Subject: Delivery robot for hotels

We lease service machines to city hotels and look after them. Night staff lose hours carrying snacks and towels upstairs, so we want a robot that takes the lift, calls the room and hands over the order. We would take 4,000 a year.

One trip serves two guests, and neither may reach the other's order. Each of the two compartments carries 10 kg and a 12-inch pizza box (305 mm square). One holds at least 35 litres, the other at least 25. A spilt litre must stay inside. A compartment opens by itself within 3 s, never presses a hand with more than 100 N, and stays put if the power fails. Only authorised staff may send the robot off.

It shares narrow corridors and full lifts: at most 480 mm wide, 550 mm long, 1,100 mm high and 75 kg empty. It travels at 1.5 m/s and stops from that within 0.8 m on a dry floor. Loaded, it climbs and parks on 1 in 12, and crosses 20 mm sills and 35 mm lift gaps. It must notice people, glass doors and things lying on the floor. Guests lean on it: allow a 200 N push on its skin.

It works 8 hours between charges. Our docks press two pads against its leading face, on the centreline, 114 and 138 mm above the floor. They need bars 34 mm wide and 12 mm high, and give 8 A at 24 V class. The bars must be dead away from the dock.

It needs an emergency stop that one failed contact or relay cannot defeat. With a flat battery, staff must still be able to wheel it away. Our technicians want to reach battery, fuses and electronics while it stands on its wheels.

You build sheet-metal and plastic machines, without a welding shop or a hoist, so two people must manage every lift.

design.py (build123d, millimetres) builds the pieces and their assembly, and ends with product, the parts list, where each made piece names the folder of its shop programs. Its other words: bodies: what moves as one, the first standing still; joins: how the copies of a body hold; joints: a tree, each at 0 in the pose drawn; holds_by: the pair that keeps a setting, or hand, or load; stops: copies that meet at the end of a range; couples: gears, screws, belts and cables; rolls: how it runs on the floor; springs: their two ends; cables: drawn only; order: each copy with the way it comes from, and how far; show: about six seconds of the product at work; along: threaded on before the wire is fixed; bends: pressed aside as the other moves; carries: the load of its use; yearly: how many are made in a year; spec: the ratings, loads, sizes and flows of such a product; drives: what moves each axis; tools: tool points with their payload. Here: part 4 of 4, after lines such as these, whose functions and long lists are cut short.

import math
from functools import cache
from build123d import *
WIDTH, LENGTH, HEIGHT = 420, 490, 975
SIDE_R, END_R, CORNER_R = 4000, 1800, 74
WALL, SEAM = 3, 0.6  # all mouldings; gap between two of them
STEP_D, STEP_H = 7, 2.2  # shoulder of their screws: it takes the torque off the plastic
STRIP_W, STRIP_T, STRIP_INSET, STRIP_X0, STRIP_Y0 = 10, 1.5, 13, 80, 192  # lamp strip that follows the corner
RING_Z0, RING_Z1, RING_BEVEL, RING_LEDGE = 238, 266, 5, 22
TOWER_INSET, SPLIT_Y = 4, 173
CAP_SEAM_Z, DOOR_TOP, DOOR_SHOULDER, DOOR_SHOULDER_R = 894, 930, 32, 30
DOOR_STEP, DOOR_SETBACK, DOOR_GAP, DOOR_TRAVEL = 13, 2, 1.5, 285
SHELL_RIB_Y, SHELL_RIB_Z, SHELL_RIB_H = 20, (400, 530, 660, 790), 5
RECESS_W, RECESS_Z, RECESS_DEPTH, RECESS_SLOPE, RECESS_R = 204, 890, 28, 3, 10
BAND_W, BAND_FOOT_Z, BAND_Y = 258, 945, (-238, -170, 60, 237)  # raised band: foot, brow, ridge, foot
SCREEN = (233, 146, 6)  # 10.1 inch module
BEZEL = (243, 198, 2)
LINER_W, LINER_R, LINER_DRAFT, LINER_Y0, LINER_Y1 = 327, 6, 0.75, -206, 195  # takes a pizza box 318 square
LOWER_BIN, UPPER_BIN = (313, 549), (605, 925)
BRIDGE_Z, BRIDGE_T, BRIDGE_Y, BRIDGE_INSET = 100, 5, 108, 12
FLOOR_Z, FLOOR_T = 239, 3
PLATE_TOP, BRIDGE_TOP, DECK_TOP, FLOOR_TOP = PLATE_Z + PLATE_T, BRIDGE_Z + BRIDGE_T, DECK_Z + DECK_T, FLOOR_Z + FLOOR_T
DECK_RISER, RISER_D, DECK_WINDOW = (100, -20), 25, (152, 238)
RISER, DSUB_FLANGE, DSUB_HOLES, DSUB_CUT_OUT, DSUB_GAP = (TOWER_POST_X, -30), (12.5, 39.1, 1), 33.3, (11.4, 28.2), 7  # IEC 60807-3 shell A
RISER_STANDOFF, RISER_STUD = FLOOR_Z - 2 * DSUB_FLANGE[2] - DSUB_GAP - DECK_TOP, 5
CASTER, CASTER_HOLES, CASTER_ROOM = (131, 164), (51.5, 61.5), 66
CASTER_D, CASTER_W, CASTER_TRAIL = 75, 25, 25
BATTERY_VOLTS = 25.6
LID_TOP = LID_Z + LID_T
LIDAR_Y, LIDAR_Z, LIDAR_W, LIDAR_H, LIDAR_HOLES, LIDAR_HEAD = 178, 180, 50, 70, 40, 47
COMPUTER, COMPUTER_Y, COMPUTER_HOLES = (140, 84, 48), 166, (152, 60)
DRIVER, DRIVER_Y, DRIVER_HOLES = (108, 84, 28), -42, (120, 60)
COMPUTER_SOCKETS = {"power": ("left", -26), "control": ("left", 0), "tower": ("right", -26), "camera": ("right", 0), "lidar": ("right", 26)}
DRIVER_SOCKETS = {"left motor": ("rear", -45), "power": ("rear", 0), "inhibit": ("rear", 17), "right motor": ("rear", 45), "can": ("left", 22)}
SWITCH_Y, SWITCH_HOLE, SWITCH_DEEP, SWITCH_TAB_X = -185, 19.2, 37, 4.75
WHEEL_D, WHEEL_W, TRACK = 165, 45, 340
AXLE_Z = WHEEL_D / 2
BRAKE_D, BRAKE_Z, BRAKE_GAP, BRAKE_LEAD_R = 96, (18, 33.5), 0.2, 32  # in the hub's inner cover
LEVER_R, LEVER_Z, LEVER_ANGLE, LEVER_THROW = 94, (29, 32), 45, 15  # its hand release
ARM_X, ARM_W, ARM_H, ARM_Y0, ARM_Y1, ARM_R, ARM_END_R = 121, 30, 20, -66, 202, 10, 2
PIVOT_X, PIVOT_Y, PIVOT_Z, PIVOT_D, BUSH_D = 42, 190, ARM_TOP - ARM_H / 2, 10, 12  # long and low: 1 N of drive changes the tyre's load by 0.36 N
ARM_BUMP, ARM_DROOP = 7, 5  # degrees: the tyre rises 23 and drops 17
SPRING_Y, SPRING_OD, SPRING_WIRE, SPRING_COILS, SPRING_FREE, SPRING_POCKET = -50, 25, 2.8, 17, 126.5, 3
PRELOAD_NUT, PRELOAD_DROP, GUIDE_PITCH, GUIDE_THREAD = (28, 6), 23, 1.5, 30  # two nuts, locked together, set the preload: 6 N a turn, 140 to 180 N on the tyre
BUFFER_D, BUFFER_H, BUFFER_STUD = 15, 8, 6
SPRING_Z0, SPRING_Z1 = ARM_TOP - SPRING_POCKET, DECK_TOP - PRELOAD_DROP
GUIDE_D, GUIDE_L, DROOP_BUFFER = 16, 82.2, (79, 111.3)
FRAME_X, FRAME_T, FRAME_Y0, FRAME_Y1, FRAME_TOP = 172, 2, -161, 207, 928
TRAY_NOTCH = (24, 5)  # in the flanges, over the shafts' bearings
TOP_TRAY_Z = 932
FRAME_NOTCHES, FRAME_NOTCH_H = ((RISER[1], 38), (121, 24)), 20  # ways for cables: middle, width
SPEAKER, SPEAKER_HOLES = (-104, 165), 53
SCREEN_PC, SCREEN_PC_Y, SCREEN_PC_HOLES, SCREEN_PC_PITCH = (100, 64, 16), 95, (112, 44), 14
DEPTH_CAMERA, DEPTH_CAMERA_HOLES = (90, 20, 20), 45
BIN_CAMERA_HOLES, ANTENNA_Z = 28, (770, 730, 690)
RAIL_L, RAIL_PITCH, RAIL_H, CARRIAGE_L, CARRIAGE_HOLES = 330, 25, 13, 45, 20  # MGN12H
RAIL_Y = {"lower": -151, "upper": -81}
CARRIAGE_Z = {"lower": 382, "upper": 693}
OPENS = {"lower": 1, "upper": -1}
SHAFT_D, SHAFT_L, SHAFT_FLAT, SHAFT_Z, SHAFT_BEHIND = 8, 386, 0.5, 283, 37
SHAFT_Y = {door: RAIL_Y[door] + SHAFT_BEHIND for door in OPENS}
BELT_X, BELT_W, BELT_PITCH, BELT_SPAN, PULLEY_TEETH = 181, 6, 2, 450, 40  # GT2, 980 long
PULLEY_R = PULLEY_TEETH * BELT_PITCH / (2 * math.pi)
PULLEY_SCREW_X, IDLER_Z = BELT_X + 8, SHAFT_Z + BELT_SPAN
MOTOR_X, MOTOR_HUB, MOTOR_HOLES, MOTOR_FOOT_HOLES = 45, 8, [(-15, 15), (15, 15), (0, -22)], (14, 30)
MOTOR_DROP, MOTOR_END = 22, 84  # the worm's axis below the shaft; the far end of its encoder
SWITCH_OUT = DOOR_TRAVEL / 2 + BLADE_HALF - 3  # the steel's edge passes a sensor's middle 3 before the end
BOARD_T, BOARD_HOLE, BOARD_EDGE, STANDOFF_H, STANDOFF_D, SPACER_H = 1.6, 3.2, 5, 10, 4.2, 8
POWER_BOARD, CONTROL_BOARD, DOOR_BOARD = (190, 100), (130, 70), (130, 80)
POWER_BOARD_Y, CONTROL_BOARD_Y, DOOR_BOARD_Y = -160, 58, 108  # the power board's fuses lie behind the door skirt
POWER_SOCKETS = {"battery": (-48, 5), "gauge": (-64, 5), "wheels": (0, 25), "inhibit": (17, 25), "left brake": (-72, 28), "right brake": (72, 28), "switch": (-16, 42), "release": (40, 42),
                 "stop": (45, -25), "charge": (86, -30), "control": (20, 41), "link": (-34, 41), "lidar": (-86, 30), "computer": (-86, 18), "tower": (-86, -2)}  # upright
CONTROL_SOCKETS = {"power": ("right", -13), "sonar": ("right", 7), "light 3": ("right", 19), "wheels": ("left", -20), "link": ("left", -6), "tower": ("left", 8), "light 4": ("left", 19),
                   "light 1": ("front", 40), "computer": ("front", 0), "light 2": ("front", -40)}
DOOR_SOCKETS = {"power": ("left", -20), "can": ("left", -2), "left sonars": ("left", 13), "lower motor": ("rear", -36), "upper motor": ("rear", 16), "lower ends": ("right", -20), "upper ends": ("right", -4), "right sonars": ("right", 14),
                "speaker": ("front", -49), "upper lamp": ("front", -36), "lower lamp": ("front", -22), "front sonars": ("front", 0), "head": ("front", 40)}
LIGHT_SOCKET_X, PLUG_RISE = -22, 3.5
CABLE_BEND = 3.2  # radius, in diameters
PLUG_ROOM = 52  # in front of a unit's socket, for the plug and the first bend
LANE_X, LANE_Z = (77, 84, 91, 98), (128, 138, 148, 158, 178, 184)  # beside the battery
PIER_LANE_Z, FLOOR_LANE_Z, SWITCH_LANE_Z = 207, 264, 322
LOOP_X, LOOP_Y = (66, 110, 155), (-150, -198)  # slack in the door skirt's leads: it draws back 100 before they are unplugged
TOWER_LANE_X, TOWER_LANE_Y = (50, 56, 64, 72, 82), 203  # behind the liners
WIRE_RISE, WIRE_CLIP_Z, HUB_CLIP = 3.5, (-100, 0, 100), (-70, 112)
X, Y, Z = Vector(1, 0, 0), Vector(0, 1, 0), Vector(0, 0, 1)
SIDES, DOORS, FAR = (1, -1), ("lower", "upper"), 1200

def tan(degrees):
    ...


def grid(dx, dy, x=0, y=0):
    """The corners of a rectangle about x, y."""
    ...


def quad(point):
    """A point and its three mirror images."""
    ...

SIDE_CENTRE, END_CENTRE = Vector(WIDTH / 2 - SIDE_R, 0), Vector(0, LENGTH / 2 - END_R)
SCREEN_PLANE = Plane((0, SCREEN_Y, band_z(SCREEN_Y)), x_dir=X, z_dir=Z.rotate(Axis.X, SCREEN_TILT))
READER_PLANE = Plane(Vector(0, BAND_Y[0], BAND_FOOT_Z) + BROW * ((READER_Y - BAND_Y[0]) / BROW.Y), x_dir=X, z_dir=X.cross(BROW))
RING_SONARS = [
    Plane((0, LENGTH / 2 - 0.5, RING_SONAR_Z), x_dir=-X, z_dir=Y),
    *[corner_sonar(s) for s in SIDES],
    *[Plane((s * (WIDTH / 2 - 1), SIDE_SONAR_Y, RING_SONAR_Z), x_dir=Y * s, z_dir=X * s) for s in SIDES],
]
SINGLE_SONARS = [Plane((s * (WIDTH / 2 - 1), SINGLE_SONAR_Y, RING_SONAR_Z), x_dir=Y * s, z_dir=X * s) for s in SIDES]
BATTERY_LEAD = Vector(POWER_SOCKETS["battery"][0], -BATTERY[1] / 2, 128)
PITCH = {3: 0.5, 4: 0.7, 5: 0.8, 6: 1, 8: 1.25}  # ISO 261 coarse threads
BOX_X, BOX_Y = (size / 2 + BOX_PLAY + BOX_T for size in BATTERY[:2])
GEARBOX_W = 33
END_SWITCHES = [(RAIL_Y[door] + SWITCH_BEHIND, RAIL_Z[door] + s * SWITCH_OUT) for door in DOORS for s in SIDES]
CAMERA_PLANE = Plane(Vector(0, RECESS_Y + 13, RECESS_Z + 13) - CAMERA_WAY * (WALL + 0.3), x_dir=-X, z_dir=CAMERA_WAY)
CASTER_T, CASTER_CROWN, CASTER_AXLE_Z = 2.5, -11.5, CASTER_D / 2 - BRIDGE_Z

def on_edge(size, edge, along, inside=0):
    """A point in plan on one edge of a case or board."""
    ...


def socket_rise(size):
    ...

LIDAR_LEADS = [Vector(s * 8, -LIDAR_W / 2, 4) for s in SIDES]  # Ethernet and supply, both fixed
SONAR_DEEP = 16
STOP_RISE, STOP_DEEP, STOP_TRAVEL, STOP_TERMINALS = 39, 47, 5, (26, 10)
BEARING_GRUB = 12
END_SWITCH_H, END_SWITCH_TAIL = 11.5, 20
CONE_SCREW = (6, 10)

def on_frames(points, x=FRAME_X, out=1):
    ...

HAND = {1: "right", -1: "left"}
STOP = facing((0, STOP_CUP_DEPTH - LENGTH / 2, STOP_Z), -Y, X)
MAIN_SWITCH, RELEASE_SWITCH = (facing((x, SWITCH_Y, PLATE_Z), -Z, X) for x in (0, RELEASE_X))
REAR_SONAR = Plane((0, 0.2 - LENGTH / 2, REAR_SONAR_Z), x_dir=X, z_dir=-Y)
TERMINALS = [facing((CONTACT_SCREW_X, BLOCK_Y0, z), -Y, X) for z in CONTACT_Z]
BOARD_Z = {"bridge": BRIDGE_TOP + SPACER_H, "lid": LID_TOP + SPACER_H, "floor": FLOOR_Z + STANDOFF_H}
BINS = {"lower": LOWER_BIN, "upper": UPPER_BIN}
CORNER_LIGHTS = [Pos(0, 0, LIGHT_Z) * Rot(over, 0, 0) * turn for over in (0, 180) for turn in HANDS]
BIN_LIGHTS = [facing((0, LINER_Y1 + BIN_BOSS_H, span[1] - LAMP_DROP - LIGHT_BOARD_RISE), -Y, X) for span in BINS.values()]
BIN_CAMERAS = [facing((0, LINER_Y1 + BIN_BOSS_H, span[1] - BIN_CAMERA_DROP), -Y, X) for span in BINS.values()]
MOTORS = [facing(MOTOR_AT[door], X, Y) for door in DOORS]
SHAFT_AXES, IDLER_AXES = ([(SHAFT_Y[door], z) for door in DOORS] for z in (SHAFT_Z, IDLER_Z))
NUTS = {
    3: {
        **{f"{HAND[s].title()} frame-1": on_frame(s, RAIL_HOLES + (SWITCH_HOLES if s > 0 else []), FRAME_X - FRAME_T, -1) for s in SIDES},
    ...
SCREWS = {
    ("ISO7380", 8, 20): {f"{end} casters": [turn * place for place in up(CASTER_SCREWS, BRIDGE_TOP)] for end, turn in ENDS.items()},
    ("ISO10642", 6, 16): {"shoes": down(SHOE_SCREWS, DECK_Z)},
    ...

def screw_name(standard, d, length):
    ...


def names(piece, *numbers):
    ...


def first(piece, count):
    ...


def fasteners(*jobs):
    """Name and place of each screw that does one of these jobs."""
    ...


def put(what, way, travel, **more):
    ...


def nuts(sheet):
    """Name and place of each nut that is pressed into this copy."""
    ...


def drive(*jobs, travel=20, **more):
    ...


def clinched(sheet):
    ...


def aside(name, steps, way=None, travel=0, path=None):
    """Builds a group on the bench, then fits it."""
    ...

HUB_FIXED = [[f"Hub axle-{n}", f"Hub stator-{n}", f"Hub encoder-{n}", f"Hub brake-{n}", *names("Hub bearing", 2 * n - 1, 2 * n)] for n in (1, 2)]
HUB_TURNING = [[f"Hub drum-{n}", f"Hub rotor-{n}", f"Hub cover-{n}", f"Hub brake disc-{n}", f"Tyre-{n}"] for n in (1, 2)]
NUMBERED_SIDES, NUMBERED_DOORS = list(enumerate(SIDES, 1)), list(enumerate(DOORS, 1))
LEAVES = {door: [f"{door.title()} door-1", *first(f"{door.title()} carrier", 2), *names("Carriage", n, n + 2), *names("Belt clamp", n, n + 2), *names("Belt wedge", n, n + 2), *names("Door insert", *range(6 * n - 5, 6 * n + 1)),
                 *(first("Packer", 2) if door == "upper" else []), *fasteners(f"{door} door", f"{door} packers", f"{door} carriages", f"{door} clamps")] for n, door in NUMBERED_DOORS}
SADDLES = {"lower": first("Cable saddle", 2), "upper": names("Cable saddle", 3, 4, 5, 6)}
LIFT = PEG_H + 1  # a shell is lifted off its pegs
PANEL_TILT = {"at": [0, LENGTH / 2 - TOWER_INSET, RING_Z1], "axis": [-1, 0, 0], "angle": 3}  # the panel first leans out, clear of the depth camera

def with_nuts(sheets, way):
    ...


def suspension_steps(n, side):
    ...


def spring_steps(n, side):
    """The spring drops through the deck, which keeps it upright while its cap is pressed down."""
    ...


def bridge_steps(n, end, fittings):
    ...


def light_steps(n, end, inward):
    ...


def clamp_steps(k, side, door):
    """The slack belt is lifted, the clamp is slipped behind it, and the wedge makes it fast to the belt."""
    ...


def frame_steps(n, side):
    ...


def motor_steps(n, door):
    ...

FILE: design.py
def bin_steps(n, door):
    fittings = [f"Lamp pane-{n}", f"Bin camera-{n}", *SADDLES[door], *(first("Antenna", 3) if door == "upper" else [])]
    steps = [{"put": [f"{door.title()} liner-1"]}, put(f"Sill-{n}", -Y, 40), put(fittings, Y, 20), put(f"Light board-{n}", Y, 20), *drive(f"{door} bin")]
    return aside(f"{door} bin", steps, -Y, 470)


def door_steps(n, door):
    steps = [{"put": [f"{door.title()} door-1"]}, put(names("Door insert", *range(6 * n - 5, 6 * n + 1)), Y, 10), put(first(f"{door.title()} carrier", 2), Y, 70), *drive(f"{door} door")]
    return [*aside(f"{door} leaf", steps, -Y, 230), *drive(f"{door} carriages", f"{door} clamps")]


TOWER = [
    {"put": ["Waist ring-1"]},
    *[put(name, -plane.z_dir, 25) for name, plane in zip(first("Sonar pair", 5) + first("Side sonar", 2), RING_SONARS + SINGLE_SONARS)],
    *aside("tower floor", [
        {"put": ["Tower floor-1"]},
        put(first("Standoff", 4) + first("Stud", 10) + first("Riser plug", 2), -Z, 15),
        *with_nuts(names("Shell bracket", 14, 15), Z),
        *drive("ring brackets", "riser plugs"),
    ], -Z, 40),
    put(["Door board-1", "Speaker-1"], Z, 40),
    *drive("waist ring", "ring sides", "door board", "speaker"),
    *[step for n, side in NUMBERED_SIDES for step in frame_steps(n, side)],
    put(first("Lock nut", 6), Z, 10),
    put(first("Tower post", 4), -Z, 20),  # they are tightened while they stand in a fixture that has the deck's four shoes
    *drive("tower"),
    *[put([f"Shaft bearing-{k}", f"Shaft bearing ring-{k}"], X * -side, 40) for n, side in NUMBERED_SIDES for k in (2 * n - 1, 2 * n)],
    *drive("bearings"),
    *[step for n, door in NUMBERED_DOORS for step in motor_steps(n, door)],
    put(names("Lock nut", 7, 8, 9, 10), Z, 10),
    put(first("Cross shaft", 2), X, 420),
    put(names("Pulley", 1, 2), X, 40),
    put(names("Pulley", 3, 4), -X, 40),
    *drive(*[f"{door} {job}" for door in DOORS for job in ("hub", "rings", "pulleys")], travel=10),
    {"put": first("Belt", 4), "in_place": "wound"},  # endless: looped over the flanges with the idlers slack, then tensioned
    *[step for n, side in NUMBERED_SIDES for k, door in NUMBERED_DOORS for step in clamp_steps(2 * n - 2 + k, side, door)],
    *[step for n, door in NUMBERED_DOORS for step in aside(f"{door} tray", [*clinched(f"Tray-{n}"), put(names("Liner pad", 3 * n - 2, 3 * n - 1, 3 * n), Z, 10)], path=[[0, 0, TRAY_NOTCH[1]], [0, -450, 0]])],
    *drive("trays"),
    *[step for n, door in NUMBERED_DOORS for step in bin_steps(n, door)],
    *drive("aprons", "liners"),
    *door_steps(1, "lower"),
    put("Packer-1", X, 20),
    put("Packer-2", -X, 20),
    *drive("upper packers"),
    *door_steps(2, "upper"),
    *aside("head", [
        *clinched("Top tray-1"),
        put("Screen computer-1", Z, 20),
        put("Depth camera-1", -CAMERA_PLANE.y_dir, 20),
        *drive("screen computer", "depth camera"),
    ], Z, 60),
    *drive("top tray"),
    *[step for n, s in NUMBERED_SIDES for step in aside(f"{HAND[s]} shell", [{"put": [f"Side shell-{n}"]}, put(f"Slot brush-{n}", X * -s, 30)], path=[[0, 0, LIFT], [60 * s, 0, 0]])],
    {"put": ["Panel shell-1"], "turn": PANEL_TILT, "path": [[0, 0, LIFT], [0, 100, 0]]},
    *drive("side shells", "panel shell", travel=10),
    *aside("cap", [{"put": ["Top cap-1"]}, put(first("Magnet", 4), SCREEN_PLANE.z_dir, 20), put("Fingerprint reader-1", READER_PLANE.z_dir, 20), put("Reader nut-1", -READER_PLANE.z_dir, 15), put("Screen-1", SCREEN_PLANE.z_dir, 30)], Z, 80),
    *drive("cap", travel=50),
    *aside("bezel", [{"put": ["Screen bezel-1"]}, put(names("Magnet", 5, 6, 7, 8), -SCREEN_PLANE.z_dir, 10)], SCREEN_PLANE.z_dir, 20),
]

# Service, all with the robot on its wheels:
#   side skirts off (2 screws each): brake levers, preload nuts, the end skirts' ears and the tower's set screws
#   door skirt off (2 more): fuses, the battery's two plugs and the power board's sockets
#   tower lifted off (4 set screws; its plugs part by themselves) and base cover off (4 screws): wheel driver and control board, and under their lid (4 screws) the battery
#   bezel lifted with a suction cup, cap off (4 screws) and any one shell (2 screws): belts, or door board and the liners' screws
#   lower liner and tray drawn out through the open door: door motors
ORDER = [
    {"put": ["Bottom plate-1"]},
    put(first("Dowel", 4), Z, 20),
    put(first("Pillar", 8) + first("Pivot fork", 2) + first("Arm buffer", 2), Z, 20),
    *with_nuts(["Shell bracket-1", "Battery box-1"], Z),
    *[put(f"Motor lead clip-{n}", X * s, 30) for n, s in NUMBERED_SIDES],
    *with_nuts(first("Skirt rail", 2), -Z),
    put(["Main switch-1", "Release switch-1"], -Z, 50),
    put(["Main switch nut-1", "Release switch nut-1"], Z, 50),
    *drive("pillars", "forks", "plate bracket", "battery box", "foot tab"),
    *[step for n, side in NUMBERED_SIDES for step in suspension_steps(n, side)],
    *bridge_steps(1, "front", [
        *aside("charging head", [{"put": ["Charging block-1"]}, put(first("Charging contact", 2), Y, 20), put(first("Contact sleeve", 2), -Y, 20), put(first("Ring terminal", 2), -Y, 20), *drive("contacts", travel=25)], Z, 20),
        put("Computer-1", Z, 60),
        *drive("charging block", "computer"),
    ]),
    *bridge_steps(2, "rear", [put(names("Board spacer", *range(5, 11)), Z, 10), *drive("bridge spacers")]),
    *drive("bridges"),
    {"put": ["Power board-1"], "path": [[0, 0, 5], [0, -120, 0]]},
    *drive("power board"),
    put("Battery-1", Z, 160),
    *aside("drive tray", [
        *clinched("Battery lid-1"),
        put("Battery pad-1", -Z, 20),
        put([*first("Board spacer", 4), "Wheel driver-1"], Z, 20),
        *drive("lid spacers", "wheel driver"),
        put("Control board-1", Z, 20),
        *drive("control board"),
    ], Z, 80),
    *drive("battery lid"),  # the base is wired now, while it is open from above; the battery's XT60 is plugged last, behind the door skirt
    *aside("deck", [
        {"put": ["Deck-1"]},
        put(first("Riser standoff", 4), Z, 20),
        put(first("Post shoe", 4) + first("Deck grommet", 2) + first("Riser socket", 2), Z, 20),
        *with_nuts(names("Shell bracket", 2, 3, 10, 11, 12, 13), Z),
        *aside("scanner", [{"put": ["Lidar seat-1"]}, put("Lidar-1", Z, 30), *drive("lidar")], -Z, 80),
        *drive("shoes", "riser sockets", "deck brackets", "lidar seat", "skirt tabs"),
    ], Z, 100),
    *drive("deck"),
    *[step for n, side in NUMBERED_SIDES for step in spring_steps(n, side)],
    *drive("spring caps"),
    put("Base cover-1", Z, 70),
    *drive("cover", travel=35),
    *aside("tower", TOWER, Z, 70),
    *[put(names("Cone screw", 2 * n - 1, 2 * n), X * s, 50) for n, s in NUMBERED_SIDES],
    *aside("panel skirt", [{"put": ["Panel skirt-1"]}, *light_steps(1, "front", -Y)], Y, 130),
    *aside("door skirt", [
        {"put": ["Door skirt-1"]},
        *light_steps(2, "rear", Y),
        put(["Stop body-1", "Stop button-1"], -Y, 60),
        put(["Stop nut-1", "Sonar pair-6"], Y, 30),
        put("Stop contacts-1", Y, 30),
    ], -Y, 130),
    *drive("skirt ears", "panel skirt"),
    put("Side skirt-1", X, 30),
    put("Side skirt-2", -X, 30),
    *drive("side skirts"),
]


# ---------------------------------------------------------------- cables

BOARDS = {
    "control": (CONTROL_BOARD, CONTROL_SOCKETS, Vector(0, CONTROL_BOARD_Y, BOARD_Z["lid"])),
    "door": (DOOR_BOARD, DOOR_SOCKETS, Vector(0, DOOR_BOARD_Y, BOARD_Z["floor"])),
}
UNITS = {"computer": (COMPUTER, COMPUTER_SOCKETS, Vector(0, COMPUTER_Y, BRIDGE_TOP)), "driver": (DRIVER, DRIVER_SOCKETS, Vector(0, DRIVER_Y, LID_TOP))}
RED, GREY, BLUE = "red rubber", "grey rubber", "blue rubber"
POLES, XT60_PITCH, XT30_PITCH = ((1, RED), (-1, "black rubber")), 7.2, 5
GAP_LANE_Y = -(BOX_Y + BRIDGE_Y) / 2  # between battery box and rear bridge


def plug(board, name, beside=0):
    """Where a lead enters a side-entry socket at a board's edge."""
    size, listed, centre = BOARDS[board]
    return centre + on_edge(size, listed[name][0], listed[name][1] + beside, 1) + Z * (BOARD_T + PLUG_RISE)


def power_plug(name, beside=0):
    """Where a lead enters an upright socket of the power board."""
    x, y = POWER_SOCKETS[name]
    return Vector(x + beside, POWER_BOARD_Y + y, BOARD_Z["bridge"] + BOARD_T + PLUG_RISE)


def unit_plug(unit, name):
    size, listed, centre = UNITS[unit]
    return centre + on_edge(size, *listed[name], 3) + Z * socket_rise(size)


def head_plug(end, k):
    return Vector(k * SCREEN_PC_PITCH, SCREEN_PC_Y + end * (SCREEN_PC[1] / 2 - 3), TOP_TRAY_Z + SCREEN_PC[2] / 2)


def point(place, *local):
    return (Location(place) * Pos(*local)).position


def light_plug(place):
    return point(place, LIGHT_SOCKET_X, 1 - BOARD_EDGE, -BOARD_T - 2.5)


def to(x=None, y=None, z=None):
    """A corner of a cable's way; what isn't given stays as at the corner before."""
    return x, y, z


def lead(d, *way, finish="black rubber", first_on="chassis"):
    """A cable along straight runs, bent at over three diameters' radius between them."""
    corners = [way[0]]
    for corner in way[1:]:
        corners.append(Vector(*[old if new is None else new for old, new in zip(corners[-1], corner)]))
    runs = [(b - a).normalized() for a, b in zip(corners, corners[1:])]
    marks = [(corners[0], runs[0])]
    for corner, a, b in zip(corners[1:], runs, runs[1:]):
        back = CABLE_BEND * d * tan(a.get_angle(b) / 2)
        marks += [(corner - a * back, a), (corner + b * back, b)]
    marks.append((corners[-1], runs[-1]))
    return {"d": d, "finish": finish, "through": [["chassis" if k else first_on, [round(v, 2) for v in at], [round(v, 4) for v in run]] for k, (at, run) in enumerate(marks)]}


def riser(side, x, y):
    """Up through the deck, and out into the pier to its socket."""
    return to(side * (DECK_RISER[0] + x), DECK_RISER[1] + y), to(z=PIER_LANE_Z), to(side * RISER[0], RISER[1] + y), to(z=DECK_TOP + RISER_STANDOFF - 2)


def from_riser(side, y):
    """On from the plug in the tower's floor."""
    return Vector(side * RISER[0], RISER[1] + y, FLOOR_Z + 2), to(z=FLOOR_LANE_Z)


def over_the_top(x, y, k):
    """Up behind the liners and over the top tray to the screen computer."""
    end = head_plug(1, k)
    return to(x, y, end.Z), to(y=LINER_Y1 - 18), to(end.X, end.Y + 14), end


def down_to(end):
    """Over an upright socket, and down into it."""
    return to(end.X, end.Y), end


def drive_cables():
    for s, finish in POLES:  # 4 mm2 a pole
        yield lead(4.5, BATTERY_LEAD - X * s * XT60_PITCH / 2, to(y=BATTERY_LEAD.Y - 16), to(z=LANE_Z[3]), *down_to(power_plug("battery", -s * XT60_PITCH / 2)), finish=finish)
        yield lead(4.5, unit_plug("driver", "power") + X * s * XT60_PITCH / 2, *down_to(power_plug("wheels", s * XT60_PITCH / 2)), finish=finish)
    for side, hand in HAND.items():  # hub motors: phases and encoder in one sheath, free from the axle to the clip for the arm's swing
        end = unit_plug("driver", f"{hand} motor")
        yield lead(6, Vector(side * (ARM_X - ARM_W / 2 + 3), 0, AXLE_Z), to(x=side * LANE_X[1]), to(y=HUB_CLIP[0]), to(z=end.Z), to(y=end.Y - PLUG_ROOM), to(x=end.X), end, first_on=f"{hand} arm")
        start = Vector(side * (TRACK / 2 - BRAKE_Z[1] + 3), 0, AXLE_Z + BRAKE_LEAD_R)  # the brake's two cores swing beside it
        yield lead(3, start, to(x=side * LANE_X[3]), to(y=GAP_LANE_Y), to(z=LANE_Z[1]), *down_to(power_plug(f"{hand} brake")), finish=RED, first_on=f"{hand} arm")
    yield lead(3, unit_plug("driver", "inhibit"), *down_to(power_plug("inhibit")), finish=GREY)
    end = unit_plug("driver", "can")
    yield lead(3, plug("control", "wheels"), to(x=-LANE_X[1]), to(y=end.Y, z=end.Z), end, finish=GREY)
    for k, (x, y) in enumerate(sorted(grid(*STOP_TERMINALS), reverse=True)):
        start, end = point(STOP, x, y, 2 - STOP_DEEP), power_plug("stop", 2.5 * (1.5 - k))
        yield lead(1.6, start, to(y=start.Y + 10 + 2.5 * k), to(x=LOOP_X[0] + 2.5 * k), to(y=LOOP_Y[1] - 2.5 * k), to(x=end.X), *down_to(end), finish=RED)
    for name, switch in (("switch", MAIN_SWITCH), ("release", RELEASE_SWITCH)):
        for s in SIDES:
            start, end = point(switch, s * SWITCH_TAB_X, 0, 1 - SWITCH_DEEP), power_plug(name, 1.25 * s)
            yield lead(1.6, start, to(z=start.Z + 14), to(end.X, GAP_LANE_Y), to(z=LANE_Z[1]), *down_to(end), finish=RED)

def base_cables():
    for (s, finish), terminal in zip(POLES, TERMINALS[::-1]):
        end = power_plug("charge", -s * XT30_PITCH / 2)
        yield lead(3, point(terminal, 16, 0, 2.6), to(x=LANE_X[3]), to(y=BRIDGE_Y), to(y=60, z=LANE_Z[2] + 3 * s), to(y=end.Y + 45), to(end.X, end.Y + 20), *down_to(end), finish=finish)
    for side, start, end in ((1, plug("control", "power"), power_plug("control")), (-1, plug("control", "link"), power_plug("link"))):
        yield lead(5, start, to(x=side * LANE_X[2]), to(y=0, z=LANE_Z[2]), to(y=end.Y), *down_to(end), finish=RED if side > 0 else GREY)
    yield lead(3, BATTERY_LEAD - X * 10, to(y=-BRIDGE_Y), to(z=LANE_Z[3]), *down_to(power_plug("gauge")), finish=GREY)
    start, end = unit_plug("computer", "power"), power_plug("computer")
    yield lead(4, start, to(x=start.X - PLUG_ROOM), to(y=BRIDGE_Y), to(-LANE_X[3], 60, LANE_Z[2]), to(y=end.Y + 18), *down_to(end), finish=RED)
    end = unit_plug("computer", "control")
    yield lead(4, plug("control", "computer"), to(y=BRIDGE_Y), to(-20, BRIDGE_Y + 14, LID_TOP + 4), to(x=-60), to(end.X - PLUG_ROOM, end.Y), to(z=end.Z), end, finish=GREY)
    (data, feed), end = (Vector(0, LIDAR_Y + 3, LIDAR_Z) + at for at in LIDAR_LEADS), unit_plug("computer", "lidar")
    yield lead(4, data, to(y=data.Y - 22), to(x=60), to(end.X + PLUG_ROOM, end.Y), to(z=end.Z), end, finish=BLUE)
    yield lead(3, feed, to(y=feed.Y - 22), to(x=-LANE_X[0]), to(y=-BRIDGE_Y), *down_to(power_plug("lidar")), finish=RED)
    sonar = point(REAR_SONAR, 0, 0, 3 - SONAR_DEEP)
    yield lead(3, plug("control", "sonar"), to(x=LANE_X[1]), to(y=30, z=LANE_Z[5]), to(y=-BRIDGE_Y), to(LOOP_X[2], LOOP_Y[0]), to(y=sonar.Y + 50), to(x=0), to(y=sonar.Y + 33), sonar + Y * 16, sonar, finish=GREY)
    for n, place in enumerate(CORNER_LIGHTS, 1):
        side, end = SIDES[(n - 1) % 2], point(place, STRIP_X0, END_CENTRE.Y + math.sqrt((END_R - STRIP_INSET + STRIP_T) ** 2 - STRIP_X0**2))
        inner = end.X - side * 18
        ahead = to(y=BRIDGE_Y + 15), to(inner, COMPUTER_Y, end.Z)
        astern = to(x=side * LANE_X[2]), to(y=40, z=LANE_Z[0]), to(y=-75), to(side * LOOP_X[2], LOOP_Y[0]), to(y=LOOP_Y[1]), to(side * LOOP_X[1], LOOP_Y[0], LANE_Z[4]), to(inner, end.Y + 22)
        yield lead(3, plug("control", f"light {n}"), *(ahead if end.Y > 0 else astern), to(y=end.Y, z=end.Z), end, finish=GREY)


def riser_cables():
    starts = {"power": (power_plug("tower"), to(z=LANE_Z[3]), to(-DECK_RISER[0], POWER_BOARD_Y + 22)), "can": (plug("control", "tower"), to(x=-DECK_RISER[0]))}
    for d, name, y, x, finish in ((6, "power", -4, -100, RED), (3, "can", 4, -112, GREY)):
        end = plug("door", name)
        yield lead(d, *starts[name], *riser(-1, 0, y), finish=finish)
        yield lead(d, *from_riser(-1, y), to(x=x), to(y=end.Y, z=end.Z), end, finish=finish)
    camera = point(CAMERA_PLANE, 3 - DEPTH_CAMERA[0] / 2, 0, -DEPTH_CAMERA[2] / 2)
    ends = over_the_top(TOWER_LANE_X[3], TOWER_LANE_Y, 3), (to(z=RECESS_Z + 2), to(y=camera.Y, z=camera.Z), camera)
    for k, (name, shift, finish) in enumerate((("tower", -3, BLUE), ("camera", 3, "black rubber"))):
        start = unit_plug("computer", name)
        yield lead(4, start, to(x=start.X + PLUG_ROOM + 18 * k), to(z=LANE_Z[4]), to(DECK_RISER[0] + shift, 90), *riser(1, shift, shift), finish=finish)
        yield lead(4, *from_riser(1, shift), to(x=TOWER_LANE_X[3 + k]), to(y=TOWER_LANE_Y), *ends[k], finish=finish)


def tower_cables():
    for door, place in zip(DOORS, MOTORS):
        start, end = point(place, MOTOR_END - 3, -MOTOR_DROP, -GEARBOX_W / 2), plug("door", f"{door} motor")
        yield lead(4, start, to(y=start.Y + 9), end - Y * 9, end)
    for k, (y, z) in enumerate(END_SWITCHES):  # down the right frame, clear of the belt and its clamp
        end, lane = plug("door", f"{DOORS[k // 2]} ends", 3 - 6 * (k % 2)), (1, 0, 3, 2)[k]
        start = Vector(FRAME_X + WIRE_RISE, y, z - END_SWITCH_TAIL + 1)
        past = () if k % 2 else (to(z=z - 2 * SWITCH_OUT + 28), to(y=y + 6.5, z=z - 2 * SWITCH_OUT + 12))
        yield lead(2, start, *past, to(z=SWITCH_LANE_Z + 3 * lane), to(y=FRAME_NOTCHES[1][0] - 9 + 3 * lane), to(z=FLOOR_TOP + 16), to(x=130), end + X * 15, end)
    for side, pair, single in zip(SIDES, RING_SONARS[3:], SINGLE_SONARS):
        for plane, x, beside in ((pair, FRAME_X + 7, -4), (single, FRAME_X + 12, 4)):
            end = plug("door", f"{HAND[side]} sonars", beside)
            yield lead(2.5, point(plane, 0, 0, 3 - SONAR_DEEP), to(x=side * x), to(y=end.Y), to(x=side * 130), end + X * side * 15, end, finish=GREY)
    for side, plane in zip((0, *SIDES), RING_SONARS):
        end = plug("door", "front sonars", 8 * side)
        yield lead(2.5, point(plane, 0, 0, 3 - SONAR_DEEP), point(plane, 0, 0, -SONAR_DEEP - 8), to(end.X, None if side else TOWER_LANE_Y, end.Z), end, finish=GREY)
    for s in SIDES:
        end = Vector(SPEAKER[0] + 23, SPEAKER[1] + 4 * s, plug("door", "speaker").Z)
        yield lead(1.6, plug("door", "speaker", s), to(y=end.Y), end, finish=RED if s > 0 else "black rubber")
    lower, upper = (light_plug(place) for place in BIN_LIGHTS)
    yield lead(4, plug("door", "lower lamp"), to(y=lower.Y), lower, finish=GREY)
    yield lead(4, plug("door", "upper lamp"), to(y=upper.Y), to(x=-TOWER_LANE_X[0] + 4, z=LOWER_BIN[0]), to(z=upper.Z - 60), upper - Z * 20, upper, finish=GREY)
    yield lead(5, plug("door", "head"), to(y=DOOR_BOARD_Y + 50), to(TOWER_LANE_X[2], TOWER_LANE_Y), *over_the_top(TOWER_LANE_X[2], TOWER_LANE_Y, 2), finish=RED)
    for k, place in enumerate(BIN_CAMERAS[::-1]):
        start = point(place, 0, -10, -BOARD_T - 2)
        yield lead(3, start, to(z=start.Z - 14), to(TOWER_LANE_X[k], TOWER_LANE_Y), *over_the_top(TOWER_LANE_X[k], TOWER_LANE_Y, k))
    for k, z in enumerate(ANTENNA_Z):
        yield lead(1.2, Vector(-34, LINER_Y1 + 2.5, z), to(x=-TOWER_LANE_X[k]), *over_the_top(-TOWER_LANE_X[k], None, -1 - k))
    for d, k in ((4, 0), (2.5, -1), (2.5, 1)):  # touch and 12 V
        start, end = point(SCREEN_PLANE, k * SCREEN_PC_PITCH, 29, -BEZEL[2] - SCREEN[2] - 4), head_plug(-1, k)
        yield lead(d, start, to(y=start.Y + 10), to(y=start.Y + 38, z=end.Z), end, finish=RED if k > 0 else GREY)
    end = head_plug(-1, 2)
    yield lead(2, point(READER_PLANE, 0, 0, -11), point(READER_PLANE, 0, 0, -19), to(end.X, -150, end.Z), end, finish=GREY)


CABLES = [*drive_cables(), *base_cables(), *riser_cables(), *tower_cables()]


# ---------------------------------------------------------------- product

WHITE, BLACK = "#f1efe9 plastic", "black paint"
MADE = {
    ("ABS", WHITE): ["Top cap", "Panel shell", "Side shell", "Upper door", "Lower door", "Waist ring", "Base cover", "Strip holder"],
    ("PC-ABS", WHITE): ["Door skirt", "Panel skirt", "Side skirt"],
    ("HIPS", "light grey plastic"): ["Upper liner", "Lower liner", "Sill"],
    ("PC", "#b4ccff plastic"): ["Right diffuser", "Left diffuser"],
    ("acrylic", WHITE): ["Screen bezel"],
    ("acrylic", "clear"): ["Lamp pane"],
    ("acetal (POM)", "black plastic"): ["Belt clamp", "Belt wedge", "Charging block"],
    ("structural steel S355", BLACK): ["Bottom plate", "Lower carrier", "Upper carrier"],
    ("structural steel S355", "zinc steel"): ["Pivot fork", "Spring cap"],
    ("mild steel S235", BLACK): ["Caster bridge", "Tower floor"],
    ("mild steel S235", "zinc steel"): ["Tension plate", "Packer", "Post shoe"],
    ("steel DC01", BLACK): ["Right frame", "Left frame", "Skirt rail"],
    ("galvanised steel DX51D", "zinc steel"): ["Tray", "Top tray", "Battery box", "Battery lid", "Motor bracket", "Shell bracket"],
    ("aluminium 5052-H32", "aluminium"): ["Deck", "Lidar seat"],
    ("aluminium 6061-T6", "aluminium"): ["Swing arm", "Axle cap", "Spring guide"],
    ("free-cutting steel 11SMnPb30", "zinc steel"): ["Pillar", "Deck post", "Tower post"],
    ("stainless steel 303", "stainless steel"): ["Pivot pin", "Cross shaft"],
    ("spring steel", "blackened steel"): ["Spring"],
    ("brass C360", "nickel"): ["Charging contact"],
    ("foam", "dark grey foam"): ["Battery pad"],
    ("FR4", "green plastic"): ["Power board", "Control board", "Door board", "Light board"],
}


def bought(name, material, finish, grams, *threads, **more):
    return {"bought": name, "material": material, "finish": finish, "grams": grams, **({"threads": list(threads)} if threads else {}), **more}


def thread(d, start, way, length, male=False, pitch=None):
    return {"male": male, "d": d, "pitch": pitch or PITCH[d], "from": list(start), "to": list(Vector(start) + way * length)}


HUB = "hub servo motor 6.5 inch, 24 V 150 W, 5 N m, with 1024-line encoder, tyre and spring-applied brake of 5 N m, 0.4 A, with hand release"
SWIVEL = "swivel castor 75 x 25 polyurethane, 75 kg, top plate 77 x 67 for M8"
GUIDE = "profile rail and carriage miniature 12, long, 330 long, 3.72 kN"
GEARMOTOR = "worm gear motor 24 V 0.6 A, 100 rpm, 0.65 N m, self-locking, hollow 8 mm shaft, Hall encoder"
FLANGE_UNIT = "oval flanged bearing unit KFL08, shaft 8"
EMERGENCY = "emergency stop switch, 22 mm barrel, 30 mm mushroom, two NC contacts, 6 A"
LATCHING = "latching power switch, stainless, M19, 5 A"
RELEASING = "latching push switch, red anodised, M19, 5 A"
READER = "fingerprint sensor module M12, USB 5 V"

BOUGHT = {
    "Hub axle": bought(HUB, "steel", "steel", 150),
    "Hub stator": bought(HUB, "electrical steel", "copper", 1350),
    "Hub encoder": bought(HUB, "FR4", "green plastic", 25),
    "Hub bearing": bought(HUB, "bearing steel", "steel", 39),
    "Hub drum": bought(HUB, "aluminium", "aluminium", 520),
    "Hub rotor": bought(HUB, "neodymium magnet", "nickel", 210),
    "Hub cover": bought(HUB, "aluminium", "aluminium", 160),
    "Hub brake disc": bought(HUB, "friction lining", "dark grey plastic", 25),
    "Hub brake": bought(HUB, "steel", "zinc steel", 590),
    "Hub brake lever": bought(HUB, "steel", "red paint", 40),
    "Tyre": bought(HUB, "rubber", "black rubber", 400),
    "Caster plate": bought(SWIVEL, "zinc steel", "zinc steel", 153),
    "Caster fork": bought(SWIVEL, "zinc steel", "zinc steel", 194),
    "Caster wheel": bought(SWIVEL, "polyurethane", "dark grey plastic", 87),
    "Bush": bought("flanged plain bush 10 x 12 x 10, flange 18, plastic", "filled pa6 with solid lubricant", "dark grey plastic", 0.7),
    "Clip": {"bought": "DIN6799 8"},
    "Dowel": {"bought": "ISO2338 4x10"},
    "Magnet": {"bought": "MAGNET 8x2"},
    "Preload nut": bought("slotted round nut DIN 70852 M16 x 1.5", "zinc steel", "zinc steel", 18, thread(GUIDE_D, (0, 0, 0), Z, PRELOAD_NUT[1], pitch=GUIDE_PITCH)),
    "Cone screw": bought("hexagon socket set screw with cone point, ISO 4027, M6 x 10, 45H", "alloy steel 12.9", "blackened steel", 1.7, thread(CONE_SCREW[0], (0, 0, 0), -Z, CONE_SCREW[1], True)),
    "Arm buffer": bought("rubber stop buffer 15 x 8, one stud M4 x 6", "rubber", "black rubber", 4, thread(4, (0, 0, 0), -Z, BUFFER_STUD, True)),
    "Door bumper": bought("rubber stop buffer 10 x 10, one stud M4 x 6", "rubber", "black rubber", 2, thread(4, (0, 0, 0), -Z, BUFFER_STUD, True)),
    "Deck grommet": bought("push-in rubber grommet, 25 mm hole, 5 mm panel", "rubber", "black rubber", 3.5),
    "Riser socket": bought("shielded blind-mate D-sub socket DA-15, floating insert, 5 A a contact", "tinned steel", "tin", 9),
    "Riser plug": bought("shielded blind-mate D-sub plug DA-15, 5 A a contact", "tinned steel", "tin", 8),
    "Riser standoff": bought(f"male-female hexagon standoff M3 x {RISER_STANDOFF} + {RISER_STUD}, 5.5 across flats, brass", "brass", "brass", 7.7, thread(3, (0, 0, 0), -Z, RISER_STUD, True), thread(3, (0, 0, RISER_STANDOFF), -Z, 6)),
    "Battery": bought("LiFePO4 battery pack 25.6 V 30 Ah, 40 A, with protection board, thermistor, charge gauge on CAN and lifting strap", "lithium cells", "blue plastic", 6000),
    "Computer": bought("fanless navigation computer 12 V 18 W", "aluminium", "dark grey paint", 750),
    "Wheel driver": bought("two-channel hub servo driver 24 V, 15 A each, CAN, two stop inputs", "aluminium", "black paint", 420),
    "Screen computer": bought("Android computer module 12 V 6 W with 4G, Wi-Fi, audio amplifier and 12 V display outlet", "aluminium", "aluminium", 140),
    "Screen": bought("10.1 inch touchscreen display module 12 V 4 W", "glass", "#7fe0f5 plastic", 380),
    "Lidar": bought("laser scanner 270 degrees, 10 m, 12 V 4 W, Ethernet", "PC", "black plastic", 130, *[thread(3, (x, y, 0), Z, 6) for x, y in grid(LIDAR_HOLES, LIDAR_HOLES)]),
    "Depth camera": bought("depth camera USB 5 V 2 W", "aluminium", "black paint", 60, *[thread(3, (s * DEPTH_CAMERA_HOLES / 2, DEPTH_CAMERA[1] / 2, -DEPTH_CAMERA[2] / 2), -Y, 5) for s in SIDES]),
    "Bin camera": bought("board camera USB 5 V 0.5 W", "FR4", "black plastic", 6),
    "Sonar pair": bought("ultrasonic sensor module 5 V, two 10 mm transducers", "ABS", "black plastic", 10),
    "Side sonar": bought("ultrasonic sensor 5 V, sealed 14 mm transducer", "ABS", "black plastic", 6),
    "Fingerprint reader": bought(READER, "brass", "black paint", 7, thread(12, (0, 0, 0), -Z, 12, True, 1)),
    "Reader nut": bought(READER, "brass", "nickel", 2, thread(12, (0, 0, 0), -Z, 2.5, pitch=1)),
    "Speaker": bought("loudspeaker 2.5 inch, 4 ohm, 5 W", "zinc steel", "zinc steel", 138),
    "Antenna": bought("self-adhesive antenna for 4G or Wi-Fi", "FR4", "black plastic", 2),
    "Stop body": bought(EMERGENCY, "pa6", "black plastic", 14, thread(22, (0, 0, -0.5), -Z, 12.5, True, 1.5)),
    "Stop button": bought(EMERGENCY, "pa6", "#b3202c plastic", 9),
    "Stop nut": bought(EMERGENCY, "pa6", "grey plastic", 4, thread(22, (0, 0, 0), -Z, 6, pitch=1.5)),
    "Stop contacts": bought(EMERGENCY, "pa6", "grey plastic", 28),
    "Main switch": bought(LATCHING, "stainless steel 304", "stainless steel", 25, thread(19, (0, 0, 0), -Z, 16, True, 1)),
    "Main switch nut": bought(LATCHING, "nickel brass", "nickel", 4, thread(19, (0, 0, 0), -Z, 3, pitch=1)),
    "Release switch": bought(RELEASING, "aluminium", "red paint", 16, thread(19, (0, 0, 0), -Z, 16, True, 1)),
    "Release switch nut": bought(RELEASING, "nickel brass", "nickel", 4, thread(19, (0, 0, 0), -Z, 3, pitch=1)),
    "Ring terminal": bought("ring terminal M4, 2.5 mm2", "copper", "tin", 1.5),
    "Door motor": bought(GEARMOTOR, "zinc alloy", "zinc alloy", 400, *[thread(4, (x, y, 0), -Z, 8) for x, y in MOTOR_HOLES]),
    "Door motor output": bought(GEARMOTOR, "steel", "steel", 48, thread(4, (0, SHAFT_D / 2, -GEARBOX_W - 1 - MOTOR_HUB / 2), Y, 5)),
    "Shaft bearing": bought(FLANGE_UNIT, "zinc alloy", "zinc alloy", 26),
    "Shaft bearing ring": bought(FLANGE_UNIT, "bearing steel", "steel", 13, thread(3, (SHAFT_D / 2, 0, BEARING_GRUB), X, 3)),
    "Pulley": bought("flanged GT2 pulley, 40 teeth, bore 8, one set screw", "aluminium 6061", "aluminium", 15, thread(4, (SHAFT_D / 2, 0, PULLEY_SCREW_X - BELT_X), X, 5)),
    "Idler": bought("toothed idler GT2, 40 teeth, 6 mm belt, with ball races, bore 5", "aluminium 6061", "aluminium", 14),
    "Idler screw": bought("shoulder screw 5 x 10, M4, 12.9", "alloy steel 12.9", "blackened steel", 4, thread(4, (0, 0, 0), -Z, 8, True)),
    "Belt": bought("timing belt round-tooth 2 mm, 6 wide, endless, 980 long, 490 teeth", "rubber", "black rubber", 7, flexible=True),
    "Rail": bought(GUIDE, "bearing steel", "ground steel", 215),
    "Carriage": bought(GUIDE, "bearing steel", "ground steel", 54, *[thread(3, (x, y, RAIL_H), -Z, 3.5) for x, y in grid(CARRIAGE_HOLES, CARRIAGE_HOLES)]),
    "End switch": bought("flat inductive proximity sensor 8 mm, range 2.5 mm on steel, 5 V, NPN", "PBT", "orange plastic", 5),
    "Slot brush": bought("self-adhesive brush strip, nylon bristles", "nylon", "black plastic", 6, flexible=True),
    "Jamb brush": bought("self-adhesive flat brush strip 17 wide, nylon bristles", "nylon", "black plastic", 6, flexible=True),
    "LED strip": bought("self-adhesive addressable LED strip 5 V 1.5 W, 10 wide, 17 lamps, with lead", "polyimide", "white plastic", 3),
    "Contact sleeve": bought("brass spacer sleeve 7 x 4.3 x 14, nickel plated", "brass", "nickel", 2.8),
    "Board spacer": bought("hexagon standoff M3 x 8, female-female, 5.5 across flats, brass", "brass", "brass", 1.41, thread(3, (0, 0, 0), Z, SPACER_H / 2), thread(3, (0, 0, SPACER_H), -Z, SPACER_H / 2)),
    "Wire clip": bought("self-adhesive clip for a 2 mm lead", "nylon", "white plastic", 0.2),
    "Motor lead clip": bought("self-adhesive stand-off clip for a 6 mm lead", "nylon", "white plastic", 1.3),
    "Cable saddle": bought("self-adhesive wire saddle 44 x 14", "nylon", "white plastic", 1.4),
    "Liner pad": {"bought": "FOOT 10x3"},
    "Door insert": {"bought": "INSERT M3x4"},
    "Clinch nut M3": {"bought": "CLINCH M3"},
    "Clinch nut M4": {"bought": "CLINCH M4"},
    "Stud": {"bought": "STUD M4x12"},
    "Lock nut": {"bought": "ISO10511 M4"},
    "Caster nut": {"bought": "ISO7040 M8"},
    "Idler nut": {"bought": "ISO4032 M4"},
    "Standoff": {"bought": "STANDOFF M3x10"},
    **{screw_name(kind, d, length): {"bought": f"{kind} {'' if kind == 'TAPPING' else 'M'}{d}x{length}"} for kind, d, length in SCREWS if kind != "STEP"},
    "Shoulder screw M4x5": bought("low-head shoulder screw M4 x 5, shoulder 7 x 2.2, head 12", "zinc steel", "zinc steel", 2.7, thread(4, (0, 0, -STEP_H), -Z, 5, True)),
}

DOOR_FORCE = round(650 / PULLEY_R)  # N, from the gearmotor's 0.65 N m; its bridge allows no more, against pinching
DOOR_SPEED = round(90 / 60 * PULLEY_TEETH * BELT_PITCH)  # mm/s: the gearmotor makes 90 rpm under a door's weight
TOP_SPEED, HAND_PUSH = 1500, 200  # mm/s; N
# The controller speeds up at 0.5 and brakes at 1.5 m/s2, takes ramps at 1 m/s, and sills and ridges at 0.5 m/s.
# The wheel driver makes an emergency stop on a ramp of 2 m/s2, and never brakes with more than 6.5 N m a wheel: all four casters stay down.
# At a start the controller finds the first stop relay open, closes it, finds the second open, precharges for 0.5 s at most, closes the second and lifts the brakes.

product = {
    "name": "Hotel delivery robot",
    "yearly": 4000,
    "pieces": {name: {"folder": name.lower().replace(" ", "_"), "material": material, "finish": finish} for (material, finish), group in MADE.items() for name in group} | BOUGHT,
    "bodies": {
        "chassis": ["Bottom plate-1"],
        **{f"{HAND[s]} arm": [f"Swing arm-{n}", f"Axle cap-{n}", *names("Bush", 2 * n - 1, 2 * n), *HUB_FIXED[n - 1], *fasteners(f"{HAND[s]} axle")] for n, s in NUMBERED_SIDES},
        **{f"{HAND[s]} wheel": HUB_TURNING[n - 1] for n, s in NUMBERED_SIDES},
        **{f"{HAND[s]} brake lever": [f"Hub brake lever-{n}"] for n, s in NUMBERED_SIDES},
        **{f"caster {part} {n}": [f"Caster {part}-{n}"] for n in range(1, 5) for part in ("fork", "wheel")},
        **{f"{door} door": LEAVES[door] for door in DOORS},
        **{f"{door} shaft": [f"Cross shaft-{n}", f"Door motor output-{n}", *names("Pulley", n, n + 2), *names("Shaft bearing ring", n, n + 2),
                             *fasteners(f"{door} hub", f"{door} rings", f"{door} pulleys")] for n, door in NUMBERED_DOORS},
        **{f"idler {n}": [f"Idler-{n}"] for n in range(1, 5)},
        "stop button": ["Stop button-1"],
    },
    "joins": [
        *[[f"Bush-{n}", f"Swing arm-{(n + 1) // 2}", "press"] for n in range(1, 5)],
        *[[dowel, "Bottom plate-1", "press"] for dowel in first("Dowel", 4)],
        *[[part, "Tower floor-1", "press"] for part in first("Standoff", 4) + first("Stud", 10)],
        *[[nut, sheet, "press"] for sheet in NUTS[3] | NUTS[4] for nut in nuts(sheet)],
        *[[f"Door insert-{n}", "Lower door-1" if n <= 6 else "Upper door-1", "press"] for n in range(1, 13)],  # knurled, and melted in
        *[[f"{hand} diffuser-{n}", skirt, "glue"] for hand in ("Right", "Left") for n, skirt in ((1, "Panel skirt-1"), (2, "Door skirt-1"))],
        *[[sonar, "Waist ring-1", "glue"] for sonar in first("Sonar pair", 5) + first("Side sonar", 2)],
        ["Sonar pair-6", "Door skirt-1", "glue"],
        *[[f"{part}-{n}", f"{door.title()} liner-1", "glue"] for part in ("Lamp pane", "Sill") for n, door in NUMBERED_DOORS],
        *[[f"LED strip-{n}", f"Strip holder-{n}", "glue"] for n in range(1, 5)],
        *[[f"Jamb brush-{n}", f"{HAND[s].title()} frame-1", "glue"] for n, s in NUMBERED_SIDES],
        *[[antenna, "Upper liner-1", "glue"] for antenna in first("Antenna", 3)],
        *[[f"Slot brush-{n}", f"Side shell-{n}", "glue"] for n in (1, 2)],
        *[[f"Liner pad-{n}", f"Tray-{(n + 2) // 3}", "glue"] for n in range(1, 7)],
        ["Battery pad-1", "Battery lid-1", "glue"],
        *[[clip, "Battery box-1", "glue"] for clip in first("Motor lead clip", 2)],
        *[[clip, "Right frame-1", "glue"] for clip in first("Wire clip", 6)],
        *[[saddle, f"{door.title()} liner-1", "glue"] for door in DOORS for saddle in SADDLES[door]],
        *[[part, "Top cap-1", "glue"] for part in ("Screen-1", *first("Magnet", 4))],
        *[[f"Magnet-{n + 4}", "Screen bezel-1", "glue"] for n in range(1, 5)],
        *[[f"Magnet-{n + 4}", f"Magnet-{n}", "magnet"] for n in range(1, 5)],
    ],
    "joints": [
        *[{"name": f"{HAND[s]} suspension", "type": "hinge", "on": "chassis", "moves": f"{HAND[s]} arm", "at": [s * PIVOT_X, PIVOT_Y, PIVOT_Z], "axis": [1, 0, 0], "range": [-ARM_BUMP, ARM_DROOP]} for s in SIDES],
        *[{"name": f"{HAND[s]} wheel", "type": "hinge", "on": f"{HAND[s]} arm", "moves": f"{HAND[s]} wheel", "at": [s * TRACK / 2, 0, AXLE_Z], "axis": [-1, 0, 0]} for s in SIDES],
        *[{"name": f"{HAND[s]} brake release", "type": "hinge", "on": f"{HAND[s]} arm", "moves": f"{HAND[s]} brake lever", "at": [s * (TRACK - sum(LEVER_Z)) / 2, 0, AXLE_Z], "axis": [-s, 0, 0], "range": [0, LEVER_THROW],
           "holds_by": [f"Hub brake lever-{n}", f"Hub brake-{n}"]} for n, s in NUMBERED_SIDES],
        *[{"name": f"swivel {n}", "type": "hinge", "on": "chassis", "moves": f"caster fork {n}", "at": [x, y, BRIDGE_Z + CASTER_CROWN], "axis": [0, 0, 1]} for n, (x, y) in enumerate(quad(CASTER), 1)],
        *[{"name": f"caster {n}", "type": "hinge", "on": f"caster fork {n}", "moves": f"caster wheel {n}", "at": [x, y - CASTER_TRAIL, CASTER_D / 2], "axis": [-1, 0, 0]} for n, (x, y) in enumerate(quad(CASTER), 1)],
        *[{"name": f"{door} door", "type": "slide", "on": "chassis", "moves": f"{door} door", "at": [BELT_X, RAIL_Y[door], CARRIAGE_Z[door]], "axis": [0, 0, OPENS[door]], "range": [0, DOOR_TRAVEL]} for door in DOORS],
        *[{"name": f"{door} shaft", "type": "hinge", "on": "chassis", "moves": f"{door} shaft", "at": [0, SHAFT_Y[door], SHAFT_Z], "axis": [-1, 0, 0]} for door in DOORS],
        *[{"name": f"idler {n}", "type": "hinge", "on": "chassis", "moves": f"idler {n}", "at": list(place.position), "axis": [-1, 0, 0]} for n, place in enumerate(on_frames(IDLER_AXES, BELT_X), 1)],
        {"name": "stop button", "type": "slide", "on": "chassis", "moves": "stop button", "at": list(STOP.position), "axis": [0, 1, 0], "range": [0, STOP_TRAVEL]},
    ],
    "stops": [
        *[{"joint": f"{HAND[s]} suspension", "at": at, "between": [f"Swing arm-{n}", f"Arm buffer-{n + k}"]} for n, s in NUMBERED_SIDES for at, k in ((ARM_DROOP, 0), (-ARM_BUMP, 2))],
        *[{"joint": f"{door} door", "at": DOOR_TRAVEL * (OPENS[door] == s), "between": [f"Carriage-{n}", f"Door bumper-{2 * n - 2 + k}"]} for n, door in NUMBERED_DOORS for k, s in NUMBERED_SIDES],
    ],
    "couples": [
        *[{"follows": f"{door} shaft", "drive": f"{door} door", "ratio": OPENS[door] * 360 / (PULLEY_TEETH * BELT_PITCH), "between": [f"Pulley-{n}", f"Belt clamp-{n}"], "belt": f"Belt-{n}"} for n, door in NUMBERED_DOORS],
        *[{"follows": f"idler {k}", "drive": f"{door} shaft", "between": [f"Idler-{k}", f"Pulley-{k}"], "belt": f"Belt-{k}"} for n, door in NUMBERED_DOORS for k in (n, n + 2)],
    ],
    "springs": [{"copy": f"Spring-{n}", "from": ["chassis", [s * ARM_X, SPRING_Y, SPRING_Z1]], "to": [f"{HAND[s]} arm", [s * ARM_X, SPRING_Y, SPRING_Z0]]} for n, s in NUMBERED_SIDES],
    "bends": [[f"{brush} brush-{n}", f"{door} carrier-{n}"] for brush, door in (("Slot", "Upper"), ("Jamb", "Lower")) for n in (1, 2)],
    "rolls": {"along": [0, 1, 0], "wheels": [*[[f"{HAND[s]} wheel", f"Tyre-{n}"] for n, s in NUMBERED_SIDES], *[[f"caster {n}", f"Caster wheel-{n}"] for n in range(1, 5)]]},
    "drives": [
        *[{"joint": f"{HAND[s]} wheel", "by": [f"Hub stator-{n}", f"Hub rotor-{n}"], "rated": 5, "peak": 12, "speed": round(math.degrees(TOP_SPEED / AXLE_Z)), "brake": True} for n, s in NUMBERED_SIDES],
        *[{"joint": f"{door} door", "by": [f"Door motor-{n}", f"Door motor output-{n}"], "rated": DOOR_FORCE, "peak": DOOR_FORCE, "speed": DOOR_SPEED, "brake": True} for n, door in NUMBERED_DOORS],
    ],
    "tools": [{"on": f"{door.title()} liner-1", "at": [0, 0, span[0] + WALL], "payload_kg": 10} for door, span in BINS.items()],
    "carries": [{"on": [f"{door.title()} liner-1"], "newtons": 100} for door in DOORS],
    # Supply rails, all from the power board:
    #   battery 25.6 V, 30 A fuse: LiFePO4 pack with its own protection, charged at 8 A from the two dock contacts through an ideal diode, which keeps them dead
    #   on      25.6 V, 4 A fuse: behind the main switch; feeds the converters, both stop loops, the relays and the tower (0.7 A), where the door board makes 12 V for screen computer and screen, and its own 5 V
    #   motors  25.6 V, 12 A (24 A at peak torque and top speed): behind two stop relays in series; the branch for doors (1.2 A) and brakes (0.8 A) has a 3 A fuse
    #   12 V, 3 A: converter, with one socket for the computer and one for the lidar
    #   5 V, 3 A: converter, for stop timers, control board, corner lights and rear sonar
    # Stop: each of two channels runs through a contact of the button and then a switch of the control board, to its own stop input on the wheel driver and its own timer and relay.
    #   The button, a reset and the watchdog therefore act alike: the driver ramps down at once, and after 1.5 s either relay cuts all four drives, and the brakes close.
    #   The brakes hold 5 N m a wheel; the loaded robot needs 2.9 on 1 in 12.
    # Start: with all relays open the control board sees no voltage behind the first, and with only the first closed none behind the second, or it doesn't go on.
    #   A third relay, whose coil hangs on the button, then charges the drivers through 15 ohms and a PTC, for 0.5 s at most; the second closes if they have reached 90%.
    # Release: the red switch feeds the brakes from ahead of the main switch, and opens the first stop channel; with a dead battery, the brakes' levers free the wheels.
    # Loads and inputs:
    #   hub motors and their encoders: wheel driver (motor rail, CAN from the control board), one lead through each axle; their brakes: power board, one lead each
    #   door motors and their encoders: two H-bridges on the door board (motor rail, limited to 0.6 A each), one lead each; a closing door backs off if it loses speed or the stop is pressed
    #   four end switches, seven ring sonars, two bin lamps: door board; rear sonar, four corner strips, both stop signals, the release switch, and the battery's charge and temperature (CAN, through the power board): control board
    #   data of lidar, depth camera and control board: computer; screen, reader, bin cameras, antennas and, through the door board, the speaker: screen computer
    # The tower's leads end in two D-sub plugs under its floor: supply and CAN on the left, Ethernet and the depth camera's USB on the right.
    "cables": CABLES,
    "order": ORDER,
    "show": [
        {"move": {"roll": -350}, "seconds": 1.2},
        {"light": True, "seconds": 0.3},
        {"move": {"upper door": DOOR_TRAVEL}, "seconds": 2.4},
        {"move": {"upper door": 0}, "seconds": 2.4},
        {"move": {"lower door": DOOR_TRAVEL}, "seconds": 2.4},
        {"move": {"lower door": 0}, "seconds": 2.4},
        {"move": {"roll": 0}, "seconds": 1.2},
    ],
    "spec": {
        "size": [WIDTH, LENGTH, HEIGHT], "grams": 63000,
        "volts": BATTERY_VOLTS, "watts": 80, "run_hours": 8,
        "loads": [
            *[{"on": f"{door.title()} door-1", "newtons": HAND_PUSH, "way": [0, 1, 0], "at": [0, TOWER_INSET + step - LENGTH / 2, sum(BINS[door]) / 2]} for door, step in zip(DOORS, (DOOR_STEP, 0))],
            {"on": "Side shell-1", "newtons": HAND_PUSH, "way": [-1, 0, 0], "at": [WIDTH / 2 - TOWER_INSET, 0, sum(SHELL_RIB_Z) / 4]},
            {"on": "Panel shell-1", "newtons": HAND_PUSH, "way": [0, -1, 0], "at": [0, LENGTH / 2 - TOWER_INSET - RECESS_DEPTH / 2, (RING_Z1 + DOOR_TOP) / 2]},
            {"on": "Top cap-1", "newtons": HAND_PUSH, "way": [0, 0, -1], "at": [0, BAND_Y[2], HEIGHT]},
        ],
    },
}
